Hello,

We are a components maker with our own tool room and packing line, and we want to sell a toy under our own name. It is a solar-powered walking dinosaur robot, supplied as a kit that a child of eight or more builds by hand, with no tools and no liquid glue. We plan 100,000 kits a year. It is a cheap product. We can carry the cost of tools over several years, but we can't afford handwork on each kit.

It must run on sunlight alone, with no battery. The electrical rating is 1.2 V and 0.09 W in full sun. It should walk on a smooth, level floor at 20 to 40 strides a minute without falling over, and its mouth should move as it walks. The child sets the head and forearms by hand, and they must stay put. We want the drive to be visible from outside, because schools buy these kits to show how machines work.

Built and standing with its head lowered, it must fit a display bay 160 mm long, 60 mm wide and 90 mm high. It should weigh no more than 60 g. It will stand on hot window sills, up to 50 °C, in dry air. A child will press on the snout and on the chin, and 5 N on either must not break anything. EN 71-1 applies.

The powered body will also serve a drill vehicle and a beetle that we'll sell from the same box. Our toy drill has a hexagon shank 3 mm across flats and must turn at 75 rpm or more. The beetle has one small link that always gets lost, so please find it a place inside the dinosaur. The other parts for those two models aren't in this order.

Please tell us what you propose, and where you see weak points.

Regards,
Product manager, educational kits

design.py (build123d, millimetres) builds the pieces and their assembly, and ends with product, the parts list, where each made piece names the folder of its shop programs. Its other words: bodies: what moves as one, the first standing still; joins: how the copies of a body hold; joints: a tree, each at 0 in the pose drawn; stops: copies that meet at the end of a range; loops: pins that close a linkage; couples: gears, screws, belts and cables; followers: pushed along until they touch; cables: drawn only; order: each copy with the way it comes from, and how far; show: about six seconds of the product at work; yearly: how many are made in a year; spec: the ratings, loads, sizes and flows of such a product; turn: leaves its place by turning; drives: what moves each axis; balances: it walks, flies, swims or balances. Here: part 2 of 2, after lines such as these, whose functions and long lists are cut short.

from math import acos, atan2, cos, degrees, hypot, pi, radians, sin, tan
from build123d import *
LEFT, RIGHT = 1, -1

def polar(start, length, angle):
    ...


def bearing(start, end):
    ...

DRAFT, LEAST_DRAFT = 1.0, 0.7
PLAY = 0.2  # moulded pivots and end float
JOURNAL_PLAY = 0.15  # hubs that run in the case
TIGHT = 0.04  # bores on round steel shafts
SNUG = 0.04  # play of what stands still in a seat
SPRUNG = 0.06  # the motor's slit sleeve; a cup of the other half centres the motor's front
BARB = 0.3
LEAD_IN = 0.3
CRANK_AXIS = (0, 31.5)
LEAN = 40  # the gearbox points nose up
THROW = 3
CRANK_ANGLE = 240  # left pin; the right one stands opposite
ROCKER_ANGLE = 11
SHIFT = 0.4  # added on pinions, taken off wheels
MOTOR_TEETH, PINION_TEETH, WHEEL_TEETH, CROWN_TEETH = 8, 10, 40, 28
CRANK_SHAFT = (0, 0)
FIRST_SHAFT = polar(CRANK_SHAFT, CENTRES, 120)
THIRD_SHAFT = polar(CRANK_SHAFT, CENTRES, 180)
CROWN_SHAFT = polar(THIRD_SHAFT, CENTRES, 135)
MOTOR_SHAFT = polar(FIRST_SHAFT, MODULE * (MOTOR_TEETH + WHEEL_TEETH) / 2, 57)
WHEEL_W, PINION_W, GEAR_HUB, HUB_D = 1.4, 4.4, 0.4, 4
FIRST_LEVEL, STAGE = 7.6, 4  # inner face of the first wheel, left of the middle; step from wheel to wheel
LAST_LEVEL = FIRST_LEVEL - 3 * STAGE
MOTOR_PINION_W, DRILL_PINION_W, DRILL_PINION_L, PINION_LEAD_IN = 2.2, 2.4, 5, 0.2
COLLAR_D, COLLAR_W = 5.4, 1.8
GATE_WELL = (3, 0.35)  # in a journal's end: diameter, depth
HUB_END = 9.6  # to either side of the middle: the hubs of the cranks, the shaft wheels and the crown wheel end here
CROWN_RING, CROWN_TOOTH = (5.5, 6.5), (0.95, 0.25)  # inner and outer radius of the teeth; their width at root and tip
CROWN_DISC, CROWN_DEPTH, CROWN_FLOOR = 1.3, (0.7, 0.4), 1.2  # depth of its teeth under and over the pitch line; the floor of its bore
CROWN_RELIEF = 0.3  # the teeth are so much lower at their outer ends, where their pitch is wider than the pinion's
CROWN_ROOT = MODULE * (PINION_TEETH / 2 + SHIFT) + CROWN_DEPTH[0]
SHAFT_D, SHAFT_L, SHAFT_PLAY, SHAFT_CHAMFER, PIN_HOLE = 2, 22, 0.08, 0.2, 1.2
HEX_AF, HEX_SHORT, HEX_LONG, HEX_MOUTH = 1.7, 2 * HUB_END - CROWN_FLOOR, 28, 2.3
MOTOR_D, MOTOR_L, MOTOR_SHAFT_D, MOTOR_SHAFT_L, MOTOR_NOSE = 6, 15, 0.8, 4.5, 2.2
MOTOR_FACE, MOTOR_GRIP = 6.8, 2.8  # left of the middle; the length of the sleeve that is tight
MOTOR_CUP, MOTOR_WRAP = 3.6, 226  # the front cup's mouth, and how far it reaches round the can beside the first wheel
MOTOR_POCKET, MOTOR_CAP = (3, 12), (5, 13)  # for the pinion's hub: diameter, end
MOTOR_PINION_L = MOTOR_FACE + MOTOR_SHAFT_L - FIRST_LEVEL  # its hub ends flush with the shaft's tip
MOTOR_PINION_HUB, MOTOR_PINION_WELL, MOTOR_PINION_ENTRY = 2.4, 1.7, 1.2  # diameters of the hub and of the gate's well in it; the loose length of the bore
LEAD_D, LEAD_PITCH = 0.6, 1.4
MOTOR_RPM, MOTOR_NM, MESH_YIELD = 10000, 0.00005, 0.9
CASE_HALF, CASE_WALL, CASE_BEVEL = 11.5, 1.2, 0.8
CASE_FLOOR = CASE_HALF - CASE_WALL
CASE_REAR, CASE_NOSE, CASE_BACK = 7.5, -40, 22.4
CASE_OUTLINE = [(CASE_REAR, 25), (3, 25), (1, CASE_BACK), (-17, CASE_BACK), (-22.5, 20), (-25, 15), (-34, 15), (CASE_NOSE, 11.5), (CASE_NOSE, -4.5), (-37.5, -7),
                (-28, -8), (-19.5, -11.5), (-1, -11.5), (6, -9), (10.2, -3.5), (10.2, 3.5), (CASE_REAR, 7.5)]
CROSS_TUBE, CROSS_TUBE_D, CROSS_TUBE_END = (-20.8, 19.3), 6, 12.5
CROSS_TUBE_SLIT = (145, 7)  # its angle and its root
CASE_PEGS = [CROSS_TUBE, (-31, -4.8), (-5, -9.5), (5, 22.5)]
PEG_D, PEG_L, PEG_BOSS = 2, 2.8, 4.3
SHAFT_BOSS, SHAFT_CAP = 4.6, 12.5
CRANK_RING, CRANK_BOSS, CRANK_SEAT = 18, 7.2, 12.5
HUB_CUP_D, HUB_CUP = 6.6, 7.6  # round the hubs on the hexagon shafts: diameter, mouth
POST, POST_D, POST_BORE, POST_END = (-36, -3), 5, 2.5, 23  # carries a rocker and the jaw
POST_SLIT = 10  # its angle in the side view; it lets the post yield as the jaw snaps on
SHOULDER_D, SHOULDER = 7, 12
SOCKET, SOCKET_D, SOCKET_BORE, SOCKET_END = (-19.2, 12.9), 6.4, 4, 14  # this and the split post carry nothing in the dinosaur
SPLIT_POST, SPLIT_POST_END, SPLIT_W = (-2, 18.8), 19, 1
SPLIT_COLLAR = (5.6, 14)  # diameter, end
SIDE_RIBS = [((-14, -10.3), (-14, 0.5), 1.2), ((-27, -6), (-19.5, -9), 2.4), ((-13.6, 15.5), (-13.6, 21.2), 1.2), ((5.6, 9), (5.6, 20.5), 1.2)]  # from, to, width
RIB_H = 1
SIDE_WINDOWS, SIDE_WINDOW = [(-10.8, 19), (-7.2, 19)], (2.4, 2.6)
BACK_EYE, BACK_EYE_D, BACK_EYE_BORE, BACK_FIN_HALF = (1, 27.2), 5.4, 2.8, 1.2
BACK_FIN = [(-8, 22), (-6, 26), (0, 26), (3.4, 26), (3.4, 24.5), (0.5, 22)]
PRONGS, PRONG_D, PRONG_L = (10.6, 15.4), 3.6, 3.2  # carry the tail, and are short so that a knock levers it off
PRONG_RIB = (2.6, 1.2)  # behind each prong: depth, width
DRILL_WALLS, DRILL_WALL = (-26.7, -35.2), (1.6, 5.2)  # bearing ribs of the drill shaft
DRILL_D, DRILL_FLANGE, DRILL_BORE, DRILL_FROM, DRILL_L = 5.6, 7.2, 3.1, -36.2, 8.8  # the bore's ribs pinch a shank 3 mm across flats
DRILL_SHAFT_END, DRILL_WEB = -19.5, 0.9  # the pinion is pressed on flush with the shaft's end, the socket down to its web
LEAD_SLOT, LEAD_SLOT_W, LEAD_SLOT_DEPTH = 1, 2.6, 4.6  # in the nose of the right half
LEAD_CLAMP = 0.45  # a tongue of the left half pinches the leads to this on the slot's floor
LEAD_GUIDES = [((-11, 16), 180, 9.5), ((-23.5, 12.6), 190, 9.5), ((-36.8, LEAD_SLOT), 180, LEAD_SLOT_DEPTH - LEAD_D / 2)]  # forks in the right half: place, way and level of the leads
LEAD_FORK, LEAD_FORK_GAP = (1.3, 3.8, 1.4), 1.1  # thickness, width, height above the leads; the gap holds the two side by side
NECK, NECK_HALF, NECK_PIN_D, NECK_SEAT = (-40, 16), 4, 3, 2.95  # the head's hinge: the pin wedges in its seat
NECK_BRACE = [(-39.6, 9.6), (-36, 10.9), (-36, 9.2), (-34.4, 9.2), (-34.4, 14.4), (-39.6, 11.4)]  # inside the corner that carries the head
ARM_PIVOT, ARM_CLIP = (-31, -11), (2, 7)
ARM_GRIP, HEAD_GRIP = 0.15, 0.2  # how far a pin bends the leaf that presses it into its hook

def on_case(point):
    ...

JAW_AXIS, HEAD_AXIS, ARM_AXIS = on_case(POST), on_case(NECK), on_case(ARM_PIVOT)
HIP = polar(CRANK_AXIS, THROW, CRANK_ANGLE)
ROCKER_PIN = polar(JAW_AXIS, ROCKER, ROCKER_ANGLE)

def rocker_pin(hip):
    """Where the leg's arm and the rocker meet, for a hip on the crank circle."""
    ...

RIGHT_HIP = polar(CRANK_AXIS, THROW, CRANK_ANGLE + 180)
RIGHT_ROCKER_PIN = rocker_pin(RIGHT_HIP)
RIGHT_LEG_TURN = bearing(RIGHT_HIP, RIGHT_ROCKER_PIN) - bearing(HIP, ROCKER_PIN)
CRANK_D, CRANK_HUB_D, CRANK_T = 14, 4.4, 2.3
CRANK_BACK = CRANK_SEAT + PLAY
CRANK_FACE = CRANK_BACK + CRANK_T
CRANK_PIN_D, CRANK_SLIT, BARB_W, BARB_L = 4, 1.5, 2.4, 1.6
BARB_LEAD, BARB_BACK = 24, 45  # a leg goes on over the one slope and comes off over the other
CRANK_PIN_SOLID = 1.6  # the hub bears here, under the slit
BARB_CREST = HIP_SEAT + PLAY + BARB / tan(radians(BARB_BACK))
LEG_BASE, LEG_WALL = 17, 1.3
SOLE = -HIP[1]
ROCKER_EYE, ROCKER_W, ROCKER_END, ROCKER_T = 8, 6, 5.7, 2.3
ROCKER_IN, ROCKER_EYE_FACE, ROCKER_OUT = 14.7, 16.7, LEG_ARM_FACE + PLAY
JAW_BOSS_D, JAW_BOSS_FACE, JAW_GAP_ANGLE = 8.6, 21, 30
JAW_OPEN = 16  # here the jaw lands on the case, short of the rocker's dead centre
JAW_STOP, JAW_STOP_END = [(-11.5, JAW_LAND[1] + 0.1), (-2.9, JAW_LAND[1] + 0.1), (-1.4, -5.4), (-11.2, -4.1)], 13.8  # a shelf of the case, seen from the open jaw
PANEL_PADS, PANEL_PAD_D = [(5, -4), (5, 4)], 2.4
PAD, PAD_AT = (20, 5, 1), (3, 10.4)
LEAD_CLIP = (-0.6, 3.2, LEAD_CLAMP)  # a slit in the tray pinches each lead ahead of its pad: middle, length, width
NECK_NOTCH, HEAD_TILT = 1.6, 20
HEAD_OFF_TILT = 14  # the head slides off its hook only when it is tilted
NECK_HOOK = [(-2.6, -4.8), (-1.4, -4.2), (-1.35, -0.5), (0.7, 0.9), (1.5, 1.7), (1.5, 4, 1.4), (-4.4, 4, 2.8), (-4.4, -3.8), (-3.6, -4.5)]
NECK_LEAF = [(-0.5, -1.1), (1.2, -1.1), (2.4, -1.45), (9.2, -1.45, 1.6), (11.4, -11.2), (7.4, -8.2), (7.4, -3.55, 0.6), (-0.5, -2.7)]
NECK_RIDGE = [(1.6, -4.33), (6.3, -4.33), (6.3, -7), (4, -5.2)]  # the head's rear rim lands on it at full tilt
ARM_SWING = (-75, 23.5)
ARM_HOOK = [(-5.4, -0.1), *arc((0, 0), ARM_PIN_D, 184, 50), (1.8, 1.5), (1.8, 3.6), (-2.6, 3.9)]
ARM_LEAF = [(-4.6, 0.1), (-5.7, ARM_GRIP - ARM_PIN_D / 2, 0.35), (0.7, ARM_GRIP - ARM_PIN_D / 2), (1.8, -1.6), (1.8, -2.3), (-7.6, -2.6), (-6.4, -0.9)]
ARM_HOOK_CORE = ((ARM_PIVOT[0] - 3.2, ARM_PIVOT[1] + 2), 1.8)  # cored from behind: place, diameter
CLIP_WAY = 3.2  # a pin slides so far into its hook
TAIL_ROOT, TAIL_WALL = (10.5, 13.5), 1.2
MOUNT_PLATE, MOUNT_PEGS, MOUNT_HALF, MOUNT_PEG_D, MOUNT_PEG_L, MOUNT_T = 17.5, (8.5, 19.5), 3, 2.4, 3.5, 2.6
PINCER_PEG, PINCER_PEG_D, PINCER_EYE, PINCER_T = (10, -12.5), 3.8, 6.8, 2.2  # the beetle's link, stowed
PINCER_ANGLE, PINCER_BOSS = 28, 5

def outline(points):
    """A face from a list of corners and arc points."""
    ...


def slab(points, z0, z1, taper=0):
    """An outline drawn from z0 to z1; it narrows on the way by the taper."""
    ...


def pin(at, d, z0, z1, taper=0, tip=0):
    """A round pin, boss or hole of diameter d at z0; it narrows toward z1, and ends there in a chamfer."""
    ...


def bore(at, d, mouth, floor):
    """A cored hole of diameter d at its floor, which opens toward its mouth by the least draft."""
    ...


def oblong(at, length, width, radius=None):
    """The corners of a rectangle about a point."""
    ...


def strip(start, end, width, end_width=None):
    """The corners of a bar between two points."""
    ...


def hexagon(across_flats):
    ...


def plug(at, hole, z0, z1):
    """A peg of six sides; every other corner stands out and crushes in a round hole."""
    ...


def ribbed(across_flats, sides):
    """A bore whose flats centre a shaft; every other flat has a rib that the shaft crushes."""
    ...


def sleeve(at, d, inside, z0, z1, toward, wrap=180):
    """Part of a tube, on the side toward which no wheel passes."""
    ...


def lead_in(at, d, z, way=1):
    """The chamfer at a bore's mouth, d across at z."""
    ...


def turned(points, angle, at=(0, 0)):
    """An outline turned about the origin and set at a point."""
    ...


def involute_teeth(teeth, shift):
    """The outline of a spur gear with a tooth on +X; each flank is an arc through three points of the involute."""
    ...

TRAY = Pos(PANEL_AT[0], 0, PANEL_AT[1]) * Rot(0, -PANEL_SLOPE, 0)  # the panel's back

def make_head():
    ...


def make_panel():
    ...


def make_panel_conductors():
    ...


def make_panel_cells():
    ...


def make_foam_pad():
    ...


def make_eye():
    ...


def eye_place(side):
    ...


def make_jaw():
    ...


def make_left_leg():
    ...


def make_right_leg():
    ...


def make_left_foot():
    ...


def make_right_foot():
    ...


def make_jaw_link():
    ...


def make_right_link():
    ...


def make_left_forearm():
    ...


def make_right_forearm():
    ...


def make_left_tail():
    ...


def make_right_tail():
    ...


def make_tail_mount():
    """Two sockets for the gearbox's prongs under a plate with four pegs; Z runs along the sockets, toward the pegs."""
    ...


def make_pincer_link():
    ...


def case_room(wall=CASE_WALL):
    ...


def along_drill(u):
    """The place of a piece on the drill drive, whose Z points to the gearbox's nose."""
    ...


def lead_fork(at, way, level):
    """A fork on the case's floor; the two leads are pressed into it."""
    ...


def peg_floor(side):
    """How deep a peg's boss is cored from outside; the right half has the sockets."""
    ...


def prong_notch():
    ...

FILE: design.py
def make_case(side):
    with BuildPart() as case:
        add(slab(CASE_OUTLINE, 0, CASE_HALF, DRAFT))
        chamfer(case.faces().sort_by(Axis.Z)[-1].edges(), CASE_BEVEL)
        # Neck, back fin, the jaw's stop and the forearm's clip
        for corners, seat in ((NECK_HOOK, NECK_SEAT), (NECK_LEAF, NECK_PIN_D - 2 * HEAD_GRIP)):
            add(slab(turned(corners, LEAN, NECK), 0, NECK_HALF, LEAST_DRAFT) - pin(NECK, seat, 0, NECK_HALF))
        add(slab(turned(NECK_RIDGE, LEAN, NECK), 0, CASE_HALF - CASE_BEVEL - 0.2, LEAST_DRAFT))
        add(slab(BACK_FIN, 0, BACK_FIN_HALF))
        add(pin(BACK_EYE, BACK_EYE_D, 0, BACK_FIN_HALF))
        add(pin(BACK_EYE, BACK_EYE_BORE, 0, BACK_FIN_HALF), mode=Mode.SUBTRACT)
        add(slab(turned(JAW_STOP, LEAN + JAW_OPEN, POST), ARM_CLIP[0], JAW_STOP_END, LEAST_DRAFT) - pin(POST, ROCKER_EYE + 0.4, SHOULDER, POST_END))
        for corners in (ARM_HOOK, ARM_LEAF):
            add(slab(turned(corners, 0, ARM_PIVOT), *ARM_CLIP, LEAST_DRAFT))
        add(pin(*ARM_HOOK_CORE, ARM_CLIP[0], ARM_CLIP[1] - CASE_WALL, DRAFT), mode=Mode.SUBTRACT)
        # The side wall's posts, sockets and ribs
        add(pin(POST, SHOULDER_D, CASE_FLOOR, SHOULDER, DRAFT))
        add(pin(POST, POST_D, SHOULDER, POST_END, LEAST_DRAFT, LEAD_IN))
        add(pin(SPLIT_POST, POST_D - 0.2, CASE_HALF, SPLIT_POST_END, LEAST_DRAFT, LEAD_IN))
        add(pin(SPLIT_POST, SPLIT_COLLAR[0], CASE_HALF, SPLIT_COLLAR[1], DRAFT, LEAD_IN))
        if side == LEFT:
            add(pin(MOTOR_SHAFT, MOTOR_CAP[0], CASE_HALF, MOTOR_CAP[1]))
        add(slab(oblong(SPLIT_POST, POST_D + 1, SPLIT_W + 0.2), SPLIT_POST_END, SPLIT_POST_END - 4, DRAFT), mode=Mode.SUBTRACT)
        add(pin(SPLIT_POST, PEG_D + 0.4, SPLIT_POST_END, CASE_HALF, DRAFT), mode=Mode.SUBTRACT)
        add(pin(SOCKET, SOCKET_D, CASE_HALF, SOCKET_END, DRAFT, LEAD_IN))
        add(pin(CRANK_SHAFT, CRANK_RING, CASE_HALF, CRANK_SEAT) - pin(CRANK_SHAFT, CRANK_RING - 2 * CASE_WALL, CASE_HALF, CRANK_SEAT))
        add(pin(CRANK_SHAFT, CRANK_BOSS, CASE_HALF, CRANK_SEAT))
        for at in (FIRST_SHAFT, THIRD_SHAFT, CROWN_SHAFT):
            add(pin(at, SHAFT_BOSS, CASE_HALF, SHAFT_CAP))
        for start, end, width in SIDE_RIBS:
            add(slab(strip(start, end, width), CASE_HALF, CASE_HALF + RIB_H, 15))
        add(case_room(), mode=Mode.SUBTRACT)
        # Inside: peg bosses, the drill drive's bearing ribs, and what carries the gears
        for at in CASE_PEGS[1:]:
            add(pin(at, PEG_BOSS, CASE_FLOOR, 0, LEAST_DRAFT) & case_room())
        add(pin(CROSS_TUBE, CROSS_TUBE_D, 0, CROSS_TUBE_END, LEAST_DRAFT, LEAD_IN) - case_room())
        add(pin(CROSS_TUBE, CROSS_TUBE_D - 0.2, CASE_FLOOR, 0, LEAST_DRAFT) & case_room())
        for u in DRILL_WALLS:
            add(slab(oblong((u, CROWN_SHAFT[1]), *DRILL_WALL), CASE_FLOOR, 0, LEAST_DRAFT))
        add(slab(NECK_BRACE, CASE_FLOOR, 0, LEAST_DRAFT) & (case_room() - along_drill(DRILL_FROM + PLAY) * pin((0, 0), DRILL_FLANGE + 2 * PLAY, 0, 4)))
        for v in PRONGS:
            add(slab(strip((CASE_REAR - CASE_WALL / 2, v), (CASE_REAR - CASE_WALL - PRONG_RIB[0], v), PRONG_RIB[1] + 0.2), CASE_FLOOR, 0, LEAST_DRAFT))
        seat = SHAFT_D + SHAFT_PLAY
        first_back = FIRST_LEVEL + WHEEL_W + GEAR_HUB + PLAY
        if side == LEFT:
            floors = [(FIRST_SHAFT, first_back), (THIRD_SHAFT, first_back)]
            add(sleeve(CRANK_SHAFT, CRANK_BOSS + 0.4, CRANK_HUB_D + 0.6, CASE_FLOOR, first_back - STAGE - GEAR_HUB, 300))
            # The cup that centres the motor's front, with its ledge and a pocket for the pinion's hub
            away = bearing(FIRST_SHAFT, MOTOR_SHAFT)
            add(sleeve(MOTOR_SHAFT, MOTOR_D + 2 * CASE_WALL + 0.2, MOTOR_D - 1.4, CASE_FLOOR, MOTOR_CUP, away, MOTOR_WRAP))
            add(slab(strip(polar(MOTOR_SHAFT, MOTOR_D / 2, 90), (MOTOR_SHAFT[0], CASE_BACK - 0.6), 4), CASE_FLOOR, MOTOR_CUP, LEAST_DRAFT))
            add(bore(MOTOR_SHAFT, MOTOR_D + SNUG, MOTOR_CUP, MOTOR_FACE + PLAY), mode=Mode.SUBTRACT)
            add(lead_in(MOTOR_SHAFT, MOTOR_D + 2 * LEAD_IN, MOTOR_CUP), mode=Mode.SUBTRACT)
            add(pin(MOTOR_SHAFT, MOTOR_POCKET[0], CASE_FLOOR, MOTOR_POCKET[1], DRAFT), mode=Mode.SUBTRACT)
        else:
            floors = [(FIRST_SHAFT, CASE_FLOOR - 2), (THIRD_SHAFT, PINION_W + 2 * STAGE - FIRST_LEVEL + PLAY)]
            # A collar leads the long axle's hub down to the crank
            add(pin(CRANK_SHAFT, HUB_CUP_D + 0.4, CASE_FLOOR, HUB_CUP, DRAFT))
            add(lead_in(CRANK_SHAFT, CRANK_HUB_D + JOURNAL_PLAY + 2 * LEAD_IN, HUB_CUP), mode=Mode.SUBTRACT)
            for guide in LEAD_GUIDES:
                add(lead_fork(*guide))
            # The motor's sleeve, tied to the back wall and slit for the leads
            add(pin(MOTOR_SHAFT, MOTOR_D + 2 * CASE_WALL + 0.3, CASE_FLOOR, 0, LEAST_DRAFT))
            add(slab(strip(MOTOR_SHAFT, (MOTOR_SHAFT[0], CASE_BACK - 0.6), 4), CASE_FLOOR, 0, LEAST_DRAFT))
            ledge = MOTOR_L - MOTOR_FACE
            add(bore(MOTOR_SHAFT, MOTOR_D + TIGHT, 0, ledge - MOTOR_GRIP), mode=Mode.SUBTRACT)
            add(pin(MOTOR_SHAFT, MOTOR_D - SPRUNG, 0, ledge), mode=Mode.SUBTRACT)
            add(pin(MOTOR_SHAFT, MOTOR_D + 0.4, 0, 1, 20), mode=Mode.SUBTRACT)
            add(bore(MOTOR_SHAFT, MOTOR_D - 1, 0, CASE_FLOOR), mode=Mode.SUBTRACT)
            add(slab(strip(MOTOR_SHAFT, polar(MOTOR_SHAFT, MOTOR_D, 180), LEAD_SLOT_W), 0, CASE_FLOOR, LEAST_DRAFT), mode=Mode.SUBTRACT)
            add(slab(oblong((CASE_NOSE, LEAD_SLOT), 4, LEAD_SLOT_W), 0, LEAD_SLOT_DEPTH, DRAFT), mode=Mode.SUBTRACT)
        for at, z in floors:
            add(pin(at, SHAFT_BOSS + 0.2, CASE_FLOOR, z, DRAFT))
            add(bore(at, SHAFT_D + SNUG, z, SHAFT_L / 2 + PLAY), mode=Mode.SUBTRACT)
            add(lead_in(at, seat + 2 * LEAD_IN, z), mode=Mode.SUBTRACT)
        if side == LEFT:
            add(sleeve(THIRD_SHAFT, SHAFT_BOSS + 0.5, seat + 0.1, CASE_FLOOR, first_back - 2 * STAGE, 210))
        else:
            add(sleeve(FIRST_SHAFT, SHAFT_BOSS + 0.5, seat + 0.1, CASE_FLOOR, PINION_W - FIRST_LEVEL + PLAY, 90))
        # The short axle runs on the hubs of its two wheels; the right cup's floor keeps the crown off the pinion
        add(pin(CROWN_SHAFT, HUB_CUP_D, CASE_FLOOR, HUB_CUP, DRAFT))
        add(bore(CROWN_SHAFT, HUB_D + JOURNAL_PLAY, HUB_CUP, HUB_END + (PLAY if side == LEFT else PLAY / 2)), mode=Mode.SUBTRACT)
        add(lead_in(CROWN_SHAFT, HUB_D + JOURNAL_PLAY + 2 * LEAD_IN, HUB_CUP), mode=Mode.SUBTRACT)
        # Bores
        add(pin(CRANK_SHAFT, CRANK_HUB_D + JOURNAL_PLAY, HUB_CUP, CRANK_SEAT), mode=Mode.SUBTRACT)
        for at in (FIRST_SHAFT, THIRD_SHAFT, CROWN_SHAFT):
            add(pin(at, PIN_HOLE, HUB_END, SHAFT_CAP), mode=Mode.SUBTRACT)
        add(slab(strip(CROSS_TUBE, polar(CROSS_TUBE, CROSS_TUBE_D, CROSS_TUBE_SLIT[0]), SPLIT_W + 0.2), CROSS_TUBE_END, CROSS_TUBE_SLIT[1], DRAFT), mode=Mode.SUBTRACT)
        add(pin(POST, POST_BORE, POST_END, CASE_FLOOR, DRAFT), mode=Mode.SUBTRACT)
        add(slab(turned(oblong((0, 0), SHOULDER_D + 0.4, SPLIT_W + 0.2), POST_SLIT + LEAN, POST), POST_END, CASE_HALF + PLAY, LEAST_DRAFT), mode=Mode.SUBTRACT)
        add(pin(SOCKET, SOCKET_BORE, SOCKET_END, CASE_FLOOR, DRAFT), mode=Mode.SUBTRACT)
        add(pin(CROSS_TUBE, CROSS_TUBE_D - 2 * CASE_WALL, CROSS_TUBE_END, peg_floor(side), DRAFT), mode=Mode.SUBTRACT)
        for at in CASE_PEGS[1:]:
            add(pin(at, PEG_D, CASE_HALF, peg_floor(side), DRAFT), mode=Mode.SUBTRACT)
        for at in SIDE_WINDOWS:
            add(slab(oblong(at, *SIDE_WINDOW), CASE_FLOOR, CASE_HALF), mode=Mode.SUBTRACT)
        add(along_drill(DRILL_WALLS[0] + 1) * pin((0, 0), seat, 0, DRILL_WALLS[0] - DRILL_WALLS[1] + 2), mode=Mode.SUBTRACT)
        add(along_drill(CASE_NOSE) * pin((0, 0), DRILL_D + PLAY, -2, 1), mode=Mode.SUBTRACT)
        if side == LEFT:
            add(prong_notch(), mode=Mode.SUBTRACT)
            add(slab(oblong((CASE_NOSE + CASE_WALL / 2, LEAD_SLOT), CASE_WALL, LEAD_SLOT_W - PLAY), 0, LEAD_CLAMP - LEAD_SLOT_DEPTH, DRAFT))
            for at in CASE_PEGS:
                add(plug(at, PEG_D, 0, -PEG_L))
        else:
            for v in PRONGS:
                add(Plane.YZ.location * plug((v, 0), PRONG_D, CASE_REAR - CASE_WALL + 0.1, CASE_REAR + PRONG_L))
            for at in CASE_PEGS:
                add(pin(at, PEG_D, 0, PEG_L + PLAY), mode=Mode.SUBTRACT)
            mirror(about=Plane.XY, mode=Mode.REPLACE)
    return case.part


def make_left_case():
    return make_case(LEFT)


def make_right_case():
    return make_case(RIGHT)


def make_motor_can():
    with BuildPart() as can:
        Cylinder(MOTOR_D / 2, MOTOR_L, align=(Align.CENTER, Align.CENTER, Align.MAX))
        fillet(can.edges().group_by(Axis.Z)[-1], 0.4)
        add(pin((0, 0), MOTOR_NOSE, 0, 0.5))
        add(pin((0, 0), MOTOR_D - 1, -MOTOR_L, 0.4 - MOTOR_L), mode=Mode.SUBTRACT)  # the rear cap lies inside the rim
        add(pin((0, 0), MOTOR_SHAFT_D + 0.06, 2 - MOTOR_L, 0.5), mode=Mode.SUBTRACT)
    return can.part


def make_motor_shaft():
    with BuildPart() as shaft:
        add(pin((0, 0), MOTOR_SHAFT_D, 3 - MOTOR_L, MOTOR_SHAFT_L, tip=0.1))
    return shaft.part

def make_motor_pinion():
    """It stands on its hub, and the motor is pressed in until the shaft's tip meets the table. The loose start of the bore holds it square."""
    with BuildPart() as pinion:
        extrude(outline(involute_teeth(MOTOR_TEETH, SHIFT)), amount=MOTOR_PINION_W)
        add(pin((0, 0), MOTOR_PINION_HUB, MOTOR_PINION_W, MOTOR_PINION_L, DRAFT))
        Hole((MOTOR_SHAFT_D - TIGHT) / 2)
        add(pin((0, 0), MOTOR_PINION_WELL, MOTOR_PINION_L, MOTOR_PINION_L - GATE_WELL[1]), mode=Mode.SUBTRACT)
        add(pin((0, 0), MOTOR_SHAFT_D + SNUG, 0, MOTOR_PINION_ENTRY), mode=Mode.SUBTRACT)
        add(lead_in((0, 0), MOTOR_SHAFT_D + 2 * PINION_LEAD_IN, 0), mode=Mode.SUBTRACT)
    return pinion.part


def make_drill_pinion():
    with BuildPart() as pinion:
        extrude(outline(involute_teeth(PINION_TEETH, SHIFT)), amount=DRILL_PINION_W)
        add(pin((0, 0), HUB_D + 0.2, DRILL_PINION_W, DRILL_PINION_L, DRAFT))
        extrude(outline(ribbed(SHAFT_D - TIGHT, 8)), amount=DRILL_PINION_L, mode=Mode.SUBTRACT)
        add(lead_in((0, 0), SHAFT_D + 2 * PINION_LEAD_IN, 0), mode=Mode.SUBTRACT)
    return pinion.part


def make_compound_gear():
    with BuildPart() as gear:
        extrude(outline(involute_teeth(WHEEL_TEETH, -SHIFT)), amount=WHEEL_W)
        extrude(outline(involute_teeth(PINION_TEETH, SHIFT)), amount=-PINION_W)
        add(pin((0, 0), COLLAR_D, 0, -COLLAR_W))
        add(pin((0, 0), HUB_D, WHEEL_W, WHEEL_W + GEAR_HUB))
        Hole((SHAFT_D + SHAFT_PLAY) / 2)
        add(lead_in((0, 0), SHAFT_D + SHAFT_PLAY + 2 * PINION_LEAD_IN, -PINION_W), mode=Mode.SUBTRACT)
    return gear.part


def journal(z0, z1):
    """A hub that runs in a cup of the case, with the cup's draft; a well keeps the gate's scar off its thrust face."""
    hub = pin((0, 0), HUB_D + 2 * (z1 - z0) * tan(radians(LEAST_DRAFT)), z0, z1, LEAST_DRAFT, PINION_LEAD_IN)
    return hub - pin((0, 0), GATE_WELL[0], z1, z1 - GATE_WELL[1])


def make_shaft_wheel():
    """Z points to the right. Its long hub butts on the crank, or is pressed on flush with the short shaft's end."""
    entry = WHEEL_W + PINION_W + PLAY - 2 * STAGE
    with BuildPart() as wheel:
        extrude(outline(involute_teeth(WHEEL_TEETH, -SHIFT)), amount=WHEEL_W)
        add(journal(WHEEL_W, WHEEL_W + HUB_END + LAST_LEVEL))
        add(pin((0, 0), HUB_D, 0, entry, DRAFT, LEAD_IN))
        extrude(outline(ribbed(HEX_AF, 6)), amount=HUB_END, both=True, mode=Mode.SUBTRACT)
        add(lead_in((0, 0), HEX_MOUTH, entry), mode=Mode.SUBTRACT)
    return wheel.part


def make_crown_wheel():
    """Its teeth stand down from the underside of its disc. It is pressed on until the shaft meets the floor of its bore."""
    height, top = sum(CROWN_DEPTH), HUB_END - CROWN_ROOT
    with BuildPart() as crown:
        add(pin((0, 0), 2 * CROWN_RING[1] + 0.2, 0, CROWN_DISC))
        add(journal(CROWN_DISC, top))
        for radius, tip in zip(CROWN_RING, (height, height - CROWN_RELIEF)):
            with BuildSketch(Plane.YZ.offset(radius)):
                Polygon((-CROWN_TOOTH[0] / 2, 0), (-CROWN_TOOTH[1] / 2, -tip), (CROWN_TOOTH[1] / 2, -tip), (CROWN_TOOTH[0] / 2, 0), align=None)
        tooth = loft(ruled=True, mode=Mode.PRIVATE)
        with PolarLocations(0, CROWN_TEETH):
            add(tooth)
        extrude(outline(ribbed(HEX_AF, 6)), amount=top - CROWN_FLOOR, mode=Mode.SUBTRACT)
        Hole(PIN_HOLE / 2)
        add(lead_in((0, 0), HEX_MOUTH, 0), mode=Mode.SUBTRACT)
    return crown.part


def make_round_shaft():
    with BuildPart() as shaft:
        Cylinder(SHAFT_D / 2, SHAFT_L)
        chamfer(shaft.edges().filter_by(GeomType.CIRCLE), SHAFT_CHAMFER)
    return shaft.part


def make_hexagon_shaft(length):
    with BuildPart() as shaft:
        extrude(outline(hexagon(HEX_AF)), amount=length / 2, both=True)
        chamfer(shaft.edges().filter_by(Plane.XY), SHAFT_CHAMFER)
    return shaft.part


def make_short_shaft():
    return make_hexagon_shaft(HEX_SHORT)


def make_long_shaft():
    return make_hexagon_shaft(HEX_LONG)


def make_drill_socket():
    flange, floor = DRILL_FROM - CASE_NOSE - CASE_WALL - PLAY, DRILL_FROM - DRILL_SHAFT_END + SHAFT_L
    with BuildPart() as socket:
        add(pin((0, 0), DRILL_FLANGE, 0, flange))
        add(pin((0, 0), DRILL_D, flange, DRILL_L, LEAST_DRAFT, LEAD_IN))
        add(slab(ribbed(DRILL_BORE, 6), DRILL_L, floor + DRILL_WEB), mode=Mode.SUBTRACT)
        add(lead_in((0, 0), DRILL_BORE + 2 * LEAD_IN, DRILL_L, -1), mode=Mode.SUBTRACT)
        extrude(outline(ribbed(SHAFT_D - TIGHT, 8)), amount=floor, mode=Mode.SUBTRACT)
        add(lead_in((0, 0), SHAFT_D + 2 * LEAD_IN, 0), mode=Mode.SUBTRACT)
    return socket.part


def barb_windows():
    """The room under the crank pin's barbs, which widens on its way through the disc."""
    window = slab(oblong((THROW, 0), BARB_W, CRANK_PIN_D + 2.4), CRANK_BACK, BARB_CREST, LEAST_DRAFT)
    return window - pin((THROW, 0), CRANK_PIN_D, BARB_CREST, CRANK_BACK, LEAST_DRAFT)


def make_crank():
    """A disc with a hub that runs in the case wall, and a split pin with two barbs. It is pressed on until the shaft meets the floor of its bore."""
    barb, tip = CRANK_PIN_D + PLAY + 2 * BARB, BARB_CREST + BARB_L
    barbs = pin((THROW, 0), barb, BARB_CREST, tip, BARB_LEAD) + pin((THROW, 0), barb, BARB_CREST, BARB_CREST - 1, BARB_BACK)
    with BuildPart() as crank:
        add(pin((0, 0), CRANK_D, CRANK_BACK, CRANK_FACE, DRAFT, LEAD_IN))
        add(pin((0, 0), CRANK_HUB_D, CRANK_BACK, HUB_END, tip=LEAD_IN))
        add(pin((THROW, 0), CRANK_PIN_D, CRANK_FACE, tip, tip=0.5))
        add(barb_windows(), mode=Mode.SUBTRACT)
        add(barbs & slab(oblong((THROW, 0), BARB_W, barb + 1), CRANK_BACK, tip, LEAST_DRAFT))
        add(slab(oblong((THROW, 0), barb + 1, CRANK_SLIT), tip, CRANK_FACE + CRANK_PIN_SOLID, LEAST_DRAFT), mode=Mode.SUBTRACT)
        add(slab(ribbed(HEX_AF, 6), HUB_END, HEX_LONG / 2), mode=Mode.SUBTRACT)
        add(lead_in((0, 0), GATE_WELL[0] - PLAY, HUB_END), mode=Mode.SUBTRACT)
    return crank.part


# ---- Assembly ----

def side_view(at, turn=0):
    """The place of a piece that is drawn in the side view."""
    return Plane.XZ.location * Pos(at[0], at[1], 0) * Rot(0, 0, turn)


def meshed(at, teeth, turn, other, other_teeth):
    """The turn of the gear at other, with its teeth in the gaps of the gear at at."""
    line = bearing(at, other)
    return (line + 180 - (180 - (line - turn) * teeth) / other_teeth) % 360


CASE = side_view(CRANK_AXIS, -LEAN)
HEAD = Pos(HEAD_AXIS[0], 0, HEAD_AXIS[1])
TAIL = side_view(on_case(TAIL_ROOT))
CRANK_TURN = CRANK_ANGLE + LEAN
THIRD_TURN = meshed(CRANK_SHAFT, WHEEL_TEETH, CRANK_TURN, THIRD_SHAFT, PINION_TEETH)
SECOND_TURN = meshed(THIRD_SHAFT, WHEEL_TEETH, THIRD_TURN, CRANK_SHAFT, PINION_TEETH)
FIRST_TURN = meshed(CRANK_SHAFT, WHEEL_TEETH, SECOND_TURN, FIRST_SHAFT, PINION_TEETH)
MOTOR_TURN = meshed(FIRST_SHAFT, WHEEL_TEETH, FIRST_TURN, MOTOR_SHAFT, MOTOR_TEETH)
CROWN_TURN = meshed(THIRD_SHAFT, PINION_TEETH, THIRD_TURN, CROWN_SHAFT, WHEEL_TEETH)
DRILL_TURN = (180 - (CROWN_TURN - 180) * CROWN_TEETH) / PINION_TEETH


def in_case(at, z=0, turn=0):
    return CASE * Pos(at[0], at[1], z) * Rot(0, 0, turn)


if __name__ == "__main__":
    compound_gear, shaft_wheel, round_shaft, crank, foam_pad, eye = make_compound_gear(), make_shaft_wheel(), make_round_shaft(), make_crank(), make_foam_pad(), make_eye()
    assembly = Compound(children=[
        CASE * make_right_case(),  # Right case-1
        CASE * make_left_case(),  # Left case-1
        in_case(MOTOR_SHAFT, MOTOR_FACE) * make_motor_can(),  # Motor can-1
        in_case(MOTOR_SHAFT, MOTOR_FACE) * make_motor_shaft(),  # Motor shaft-1
        in_case(MOTOR_SHAFT, FIRST_LEVEL, MOTOR_TURN) * make_motor_pinion(),  # Motor pinion-1
        in_case(FIRST_SHAFT) * round_shaft,  # Round shaft-1
        in_case(THIRD_SHAFT) * round_shaft,  # Round shaft-2
        CASE * along_drill(DRILL_SHAFT_END - SHAFT_L / 2) * round_shaft,  # Round shaft-3
        in_case(FIRST_SHAFT, FIRST_LEVEL, FIRST_TURN) * compound_gear,  # Compound gear-1
        in_case(CRANK_SHAFT, FIRST_LEVEL - STAGE, SECOND_TURN) * compound_gear,  # Compound gear-2
        in_case(THIRD_SHAFT, FIRST_LEVEL - 2 * STAGE, THIRD_TURN) * compound_gear,  # Compound gear-3
        in_case(CRANK_SHAFT, 0, CRANK_TURN) * make_long_shaft(),  # Long shaft-1
        in_case(CRANK_SHAFT, LAST_LEVEL + WHEEL_W, CRANK_TURN) * Rot(180, 0, 0) * shaft_wheel,  # Shaft wheel-1
        in_case(CROWN_SHAFT, -CROWN_FLOOR / 2, CROWN_TURN) * make_short_shaft(),  # Short shaft-1
        in_case(CROWN_SHAFT, LAST_LEVEL + WHEEL_W, CROWN_TURN) * Rot(180, 0, 0) * shaft_wheel,  # Shaft wheel-2
        in_case(CROWN_SHAFT, CROWN_ROOT, CROWN_TURN) * make_crown_wheel(),  # Crown wheel-1
        CASE * along_drill(DRILL_SHAFT_END - DRILL_PINION_L) * Rot(0, 0, DRILL_TURN) * Rot(180, 0, 0) * make_drill_pinion(),  # Drill pinion-1
        CASE * along_drill(DRILL_FROM) * make_drill_socket(),  # Drill socket-1
        in_case(CRANK_SHAFT, 0, CRANK_TURN) * crank,  # Crank-1
        in_case(CRANK_SHAFT, 0, CRANK_TURN) * Rot(0, 180, 0) * crank,  # Crank-2
        side_view(ARM_AXIS) * make_left_forearm(),  # Left forearm-1
        side_view(ARM_AXIS) * make_right_forearm(),  # Right forearm-1
        HEAD * make_head(),  # Head-1
        *[HEAD * TRAY * Pos(PAD_AT[0], -side * PAD_AT[1], -PAD[2]) * foam_pad for side in (LEFT, RIGHT)],  # Foam pad
        HEAD * TRAY * make_panel(),  # Solar panel-1
        HEAD * TRAY * make_panel_cells(),  # Solar cells-1
        HEAD * TRAY * make_panel_conductors(),  # Solar conductors-1
        *[HEAD * eye_place(side) * eye for side in (LEFT, RIGHT)],  # Eye sticker
        TAIL * make_right_tail(),  # Right tail-1
        TAIL * make_left_tail(),  # Left tail-1
        CASE * Pos(MOUNT_PLATE, 0, 0) * Rot(0, 90, 0) * make_tail_mount(),  # Tail mount-1
        TAIL * Pos(*PINCER_PEG, -PINCER_T / 2) * Rot(0, 0, PINCER_ANGLE) * make_pincer_link(),  # Pincer link-1
        side_view(HIP) * make_left_leg(),  # Left leg-1
        side_view(RIGHT_HIP, RIGHT_LEG_TURN) * make_right_leg(),  # Right leg-1
        Pos(HIP[0], 0, 0) * make_left_foot(),  # Left foot-1
        Pos(RIGHT_HIP[0], 0, RIGHT_HIP[1]) * Rot(0, -RIGHT_LEG_TURN, 0) * Pos(0, 0, SOLE) * make_right_foot(),  # Right foot-1
        side_view(JAW_AXIS, ROCKER_ANGLE) * make_jaw_link(),  # Jaw link-1
        side_view(JAW_AXIS, bearing(JAW_AXIS, RIGHT_ROCKER_PIN)) * make_right_link(),  # Right link-1
        Pos(JAW_AXIS[0], 0, JAW_AXIS[1]) * make_jaw(),  # Jaw-1
    ])


def point(at, y=0):
    return [at[0], y, at[1]]


def heading(angle):
    return point(polar((0, 0), 1, angle))


def hinge(name, on, moves, at, y=0, **more):
    return {"name": name, "type": "hinge", "on": on, "moves": moves, "at": point(at, y), "axis": TO_LEFT, **more}


def made(folder, material, finish):
    return {"folder": folder, "material": material, "finish": finish}


def lead(finish, side):
    """From the motor's rear cap through three forks of the right half and the clamp in its nose, then in a slack loop through its slit to a pad under the panel."""
    shift, cap, bend, clamp = side * LEAD_PITCH / 2, MOTOR_FACE - MOTOR_L + 0.4, 2.1, LEAD_CLAMP / 2 - LEAD_SLOT_DEPTH
    u, v, pad_y = MOTOR_SHAFT[0] - 1, MOTOR_SHAFT[1] + shift, -side * abs(PANEL_PADS[0][1])
    turn = [((polar((u, cap), bend, a)[0], v, polar((u, cap), bend, a)[1]), heading(a - 90)) for a in (0, -45, -90)]
    forks = [((*polar(at, side * LEAD_FORK_GAP / 4, way - 90), -level), (*polar((0, 0), 1, way), 0)) for at, way, level in LEAD_GUIDES]
    inside = [*turn, *forks[:2], ((-31 - shift / 2, 7, -7), (0, -1, 0.3)), forks[2], ((CASE_NOSE - 1, LEAD_SLOT + shift, clamp), (-1, 0, 0))]
    in_head = [((-7, pad_y / 2 + 2, -12), (-0.3, -0.2, 1)), ((LEAD_CLIP[0] - 0.4, pad_y, -3.2), (0, 0, 1)), ((2.4, pad_y, -0.4), (1, 0, 0)), ((PANEL_PADS[0][0], pad_y, -0.25), (1, 0, 0))]
    placed = lambda body, frame, at, way: [body, list((frame * Pos(*at)).position), list((frame * Pos(*way)).position - frame.position)]
    return {"d": LEAD_D, "finish": finish, "through": [*(placed("body", CASE, *p) for p in inside), *(placed("head", HEAD * TRAY, *p) for p in in_head)]}


TO_LEFT, TO_RIGHT, UP, TO_NOSE = [0, -1, 0], [0, 1, 0], [0, 0, 1], heading(180 - LEAN)
YELLOW, SMOKE, CLEAR_SMOKE = "#fdd000 plastic", "#2b2e35 translucent plastic", "#2b2e35 clear plastic"
MOTOR = "coreless motor 6 x 15, shaft 0.8 x 4.5, 1.2 V, 10000 rpm"
PANEL = "small solar panel 1.2 V 0.09 W (75 mA), 40 x 26 x 2.6, epoxy"
STEP = WHEEL_TEETH / PINION_TEETH
REDUCTION = WHEEL_TEETH / MOTOR_TEETH * STEP**3
CRANK_NM = MOTOR_NM * REDUCTION * MESH_YIELD**4
ROCKER_SWING = [f(bearing(JAW_AXIS, rocker_pin(polar(CRANK_AXIS, THROW, a))) for a in range(360)) for f in (min, max)]
LEFT_SWING = [angle - ROCKER_ANGLE for angle in ROCKER_SWING]

product = {
    "name": "Solar dinosaur",
    "yearly": 100000,
    "pieces": {
        "Left case": made("left_case", "PC", CLEAR_SMOKE),
        "Right case": made("right_case", "PC", SMOKE),
        "Crank": made("crank", "PC", SMOKE),
        "Right link": made("right_link", "PC", SMOKE),
        "Left foot": made("left_foot", "PC", SMOKE),
        "Right foot": made("right_foot", "PC", SMOKE),
        "Head": made("head", "ABS", YELLOW),
        "Jaw": made("jaw", "ABS", YELLOW),
        "Jaw link": made("jaw_link", "ABS", YELLOW),
        "Left leg": made("left_leg", "ABS", YELLOW),
        "Right leg": made("right_leg", "ABS", YELLOW),
        "Left forearm": made("left_forearm", "ABS", YELLOW),
        "Right forearm": made("right_forearm", "ABS", YELLOW),
        "Left tail": made("left_tail", "ABS", YELLOW),
        "Right tail": made("right_tail", "ABS", YELLOW),
        "Tail mount": made("tail_mount", "ABS", YELLOW),
        "Pincer link": made("pincer_link", "ABS", YELLOW),
        "Drill socket": made("drill_socket", "ABS", YELLOW),
        "Motor pinion": made("motor_pinion", "acetal (POM)", "white plastic"),
        "Drill pinion": made("drill_pinion", "acetal (POM)", "white plastic"),
        "Compound gear": made("compound_gear", "acetal (POM)", "#f2d21c plastic"),
        "Shaft wheel": made("shaft_wheel", "acetal (POM)", "#b8bcc0 plastic"),
        "Crown wheel": made("crown_wheel", "acetal (POM)", "#d0201e plastic"),
        "Round shaft": made("round_shaft", "steel C45", "nickel"),
        "Short shaft": made("short_shaft", "steel C45", "nickel"),
        "Long shaft": made("long_shaft", "steel C45", "nickel"),
        "Foam pad": made("foam_pad", "foam", "white"),
        "Eye sticker": made("eye_sticker", "PET", "#2a2c33 plastic"),
        "Motor can": {"bought": MOTOR, "material": "steel, nickel plated", "finish": "nickel", "grams": 1.6},
        "Motor shaft": {"bought": MOTOR, "material": "stainless steel", "finish": "steel", "grams": 0.08},
        "Solar panel": {"bought": PANEL, "material": "fibreglass and epoxy", "finish": "black plastic", "grams": 3.8},
        "Solar cells": {"bought": PANEL, "material": "silicon", "finish": "#0a0c22 plastic", "grams": 0.5},
        "Solar conductors": {"bought": PANEL, "material": "tinned copper", "finish": "tinned", "grams": 0.05},
    },
    "bodies": {
        "body": ["Right case-1", "Left case-1", "Motor can-1", "Round shaft-1", "Round shaft-2", "Right tail-1", "Left tail-1", "Tail mount-1", "Pincer link-1"],
        "rotor": ["Motor shaft-1", "Motor pinion-1"],
        "first gear": ["Compound gear-1"],
        "second gear": ["Compound gear-2"],
        "third gear": ["Compound gear-3"],
        "crank": ["Long shaft-1", "Shaft wheel-1", "Crank-1", "Crank-2"],
        "crown": ["Short shaft-1", "Shaft wheel-2", "Crown wheel-1"],
        "drill drive": ["Round shaft-3", "Drill pinion-1", "Drill socket-1"],
        "left leg": ["Left leg-1", "Left foot-1"],
        "right leg": ["Right leg-1", "Right foot-1"],
        "left rocker": ["Jaw link-1"],
        "right rocker": ["Right link-1"],
        "jaw": ["Jaw-1"],
        "head": ["Head-1", "Foam pad-1", "Foam pad-2", "Solar panel-1", "Solar cells-1", "Solar conductors-1", "Eye sticker-1", "Eye sticker-2"],
        "left forearm": ["Left forearm-1"],
        "right forearm": ["Right forearm-1"],
    },
    "joins": [
        ["Left case-1", "Right case-1", "press"], ["Motor can-1", "Right case-1", "press"], ["Motor pinion-1", "Motor shaft-1", "press"],
        ["Shaft wheel-1", "Long shaft-1", "press"], ["Crank-1", "Long shaft-1", "press"], ["Crank-2", "Long shaft-1", "press"],
        ["Shaft wheel-2", "Short shaft-1", "press"], ["Crown wheel-1", "Short shaft-1", "press"],
        ["Drill pinion-1", "Round shaft-3", "press"], ["Drill socket-1", "Round shaft-3", "press"],
        ["Tail mount-1", "Right case-1", "press"], ["Tail mount-1", "Right tail-1", "press"], ["Tail mount-1", "Left tail-1", "press"],
        ["Left tail-1", "Right tail-1", "press"], ["Pincer link-1", "Right tail-1", "press"],
        ["Left foot-1", "Left leg-1", "press"], ["Right foot-1", "Right leg-1", "press"],
        ["Left leg-1", "Crank-1", "snap"], ["Right leg-1", "Crank-2", "snap"], ["Jaw-1", "Left case-1", "snap"], ["Jaw-1", "Right case-1", "snap"],
        ["Head-1", "Left case-1", "snap"], ["Head-1", "Right case-1", "snap"], ["Left forearm-1", "Left case-1", "snap"], ["Right forearm-1", "Right case-1", "snap"],
        ["Solar cells-1", "Solar panel-1", "glue"],  # bought potted in its epoxy
        *([f"Foam pad-{k}", other, "glue"] for k in (1, 2) for other in ("Head-1", "Solar panel-1")),
        *([f"Eye sticker-{k}", "Head-1", "glue"] for k in (1, 2)),
    ],
    "joints": [
        hinge("crank", "body", "crank", CRANK_AXIS),
        hinge("third gear", "body", "third gear", on_case(THIRD_SHAFT)),
        hinge("second gear", "body", "second gear", CRANK_AXIS, STAGE - FIRST_LEVEL),
        hinge("first gear", "body", "first gear", on_case(FIRST_SHAFT), -FIRST_LEVEL),
        hinge("rotor", "body", "rotor", on_case(MOTOR_SHAFT), -MOTOR_FACE),
        hinge("crown", "body", "crown", on_case(CROWN_SHAFT)),
        hinge("drill drive", "body", "drill drive", on_case((DRILL_WALLS[1], CROWN_SHAFT[1])), axis=TO_NOSE),
        hinge("left hip", "crank", "left leg", HIP, -LEG_BASE),
        hinge("right hip", "crank", "right leg", RIGHT_HIP, LEG_BASE),
        hinge("left rocker", "body", "left rocker", JAW_AXIS, -ROCKER_IN),
        hinge("right rocker", "body", "right rocker", JAW_AXIS, ROCKER_IN),
        # The rocker lifts the jaw, and its weight opens it as far as its stop; a hand can lift it off the finger until it meets the head
        hinge("jaw", "body", "jaw", JAW_AXIS, range=[LEFT_SWING[0] - 0.5, JAW_OPEN]),
        hinge("head tilt", "body", "head", HEAD_AXIS, axis=TO_RIGHT, range=[0, HEAD_TILT], holds_by=["Head-1", "Left case-1"]),
        hinge("left shoulder", "body", "left forearm", ARM_AXIS, -ARM_CLIP[1], range=ARM_SWING, holds_by=["Left forearm-1", "Left case-1"]),
        hinge("right shoulder", "body", "right forearm", ARM_AXIS, ARM_CLIP[1], range=ARM_SWING, holds_by=["Right forearm-1", "Right case-1"]),
    ],
    "stops": [
        *({"joint": "head tilt", "at": at, "between": ["Head-1", "Left case-1"]} for at in (0, HEAD_TILT)),
        *({"joint": "left shoulder", "at": at, "between": ["Left forearm-1", "Left case-1"]} for at in ARM_SWING),
        *({"joint": "right shoulder", "at": at, "between": ["Right forearm-1", "Right case-1"]} for at in ARM_SWING),
        {"joint": "jaw", "at": JAW_OPEN, "between": ["Jaw-1", "Left case-1"]},
    ],
    "loops": [
        {"between": ["left leg", "left rocker"], "at": point(ROCKER_PIN, -ROCKER_OUT), "axis": TO_LEFT},
        {"between": ["right leg", "right rocker"], "at": point(RIGHT_ROCKER_PIN, ROCKER_OUT), "axis": TO_LEFT},
    ],
    "couples": [
        {"follows": "third gear", "drive": "crank", "ratio": -STEP, "between": ["Compound gear-3", "Shaft wheel-1"]},
        {"follows": "second gear", "drive": "third gear", "ratio": -STEP, "between": ["Compound gear-2", "Compound gear-3"]},
        {"follows": "first gear", "drive": "second gear", "ratio": -STEP, "between": ["Compound gear-1", "Compound gear-2"]},
        {"follows": "rotor", "drive": "first gear", "ratio": -WHEEL_TEETH / MOTOR_TEETH, "between": ["Motor pinion-1", "Compound gear-1"]},
        {"follows": "crown", "drive": "third gear", "ratio": -1 / STEP, "between": ["Shaft wheel-2", "Compound gear-3"]},
        {"follows": "drill drive", "drive": "crown", "ratio": -CROWN_TEETH / PINION_TEETH, "between": ["Drill pinion-1", "Crown wheel-1"]},
    ],
    "followers": [{"joint": "jaw", "between": ["Jaw-1", "Jaw link-1"], "toward": 1}],
    "drives": [{"joint": "crank", "by": ["Motor can-1", "Motor shaft-1"], "rated": CRANK_NM, "peak": 1.5 * CRANK_NM, "speed": 6 * MOTOR_RPM / REDUCTION}],
    "balances": True,
    # One rail: the panel, 1.2 V and 75 mA in full sun, feeds the motor directly, plus by the red lead and minus by the black one, soldered at both ends.
    # There is no switch, driver, brake, encoder or sensor: shade stops it.
    "cables": [lead("red plastic", LEFT), lead("black plastic", RIGHT)],
    "order": [
        {"group": "solar module", "steps": [
            {"put": ["Head-1"]},
            {"put": ["Foam pad-1", "Foam pad-2"], "from": UP, "travel": 10},
            {"put": ["Solar panel-1", "Solar cells-1", "Solar conductors-1"], "from": UP, "travel": 10}]},
        {"put": ["Right case-1"]},
        # The right crank goes in first and lies on the bench: it is the long axle's bearing and stop while the gears go in
        {"put": ["Crank-2"], "from": TO_RIGHT, "travel": 15},
        {"group": "motor", "steps": [{"put": ["Motor can-1", "Motor shaft-1"]}, {"put": ["Motor pinion-1"], "from": TO_LEFT, "travel": 6}]},
        {"put": ["@motor"], "from": TO_LEFT, "travel": 20},
        {"put": ["Round shaft-1", "Round shaft-2"], "from": TO_LEFT, "travel": 25},
        {"group": "long axle", "steps": [{"put": ["Long shaft-1"]}, {"put": ["Shaft wheel-1"], "from": TO_RIGHT, "travel": 16}]},
        {"put": ["@long axle"], "from": TO_LEFT, "travel": 28},
        {"group": "short axle", "steps": [{"put": ["Short shaft-1"]}, {"put": ["Shaft wheel-2"], "from": TO_RIGHT, "travel": 14}]},
        {"put": ["@short axle"], "from": TO_LEFT, "travel": 28},
        {"put": ["Compound gear-3"], "from": TO_LEFT, "travel": 22},
        {"put": ["Compound gear-2"], "from": TO_LEFT, "travel": 18},
        {"group": "drill drive", "steps": [{"put": ["Round shaft-3"]}, {"put": ["Drill socket-1"], "from": TO_NOSE, "travel": 8}, {"put": ["Drill pinion-1"], "from": heading(-LEAN), "travel": 8}]},
        {"put": ["@drill drive"], "from": TO_LEFT, "travel": 20},
        {"put": ["Crown wheel-1"], "from": TO_LEFT, "travel": 15},
        {"put": ["Compound gear-1"], "from": TO_LEFT, "travel": 14},
        {"put": ["Left case-1"], "from": TO_LEFT, "travel": 20},
        {"put": ["Crank-1"], "from": TO_LEFT, "travel": 15},
        {"put": ["Left forearm-1", "Right forearm-1"], "path": [point(polar((0, 0), CLIP_WAY, -LEAN)), point(polar((0, 0), 12, 270 - LEAN))]},
        {"put": ["@solar module"], "turn": {"at": point(HEAD_AXIS), "axis": TO_RIGHT, "angle": HEAD_OFF_TILT}, "path": [[CLIP_WAY, 0, 0], [0, 0, 30]]},
        {"group": "tail", "steps": [
            {"put": ["Right tail-1"]},
            {"put": ["Tail mount-1", "Pincer link-1"], "from": TO_LEFT, "travel": 12},
            {"put": ["Left tail-1"], "from": TO_LEFT, "travel": 12}]},
        {"put": ["@tail"], "from": heading(-LEAN), "travel": 15},
        {"group": "left leg", "steps": [{"put": ["Left leg-1"]}, {"put": ["Left foot-1"], "from": TO_LEFT, "travel": 40}]},
        {"put": ["@left leg"], "from": TO_LEFT, "travel": 40},
        {"put": ["Jaw link-1"], "from": TO_LEFT, "travel": 15},
        {"group": "right leg", "steps": [{"put": ["Right leg-1"]}, {"put": ["Right foot-1"], "from": TO_RIGHT, "travel": 40}]},
        {"put": ["@right leg"], "from": TO_RIGHT, "travel": 40},
        {"put": ["Right link-1"], "from": TO_RIGHT, "travel": 15},
        {"put": ["Jaw-1"], "from": heading(180 + JAW_GAP_ANGLE), "travel": 25},
        {"put": ["Eye sticker-1"], "from": TO_LEFT, "travel": 8},
        {"put": ["Eye sticker-2"], "from": TO_RIGHT, "travel": 8},
    ],
    "show": [
        {"move": {"head tilt": HEAD_TILT, "left shoulder": -50, "right shoulder": -50}, "seconds": 0.8},
        {"move": {"head tilt": 0, "left shoulder": 0, "right shoulder": 0}, "seconds": 0.8},
        {"move": {"crank": 720}, "seconds": 4.4, "steady": True},
    ],
    "spec": {"size": [136, 50, 80], "grams": 45, "volts": 1.2, "watts": 0.09},
}
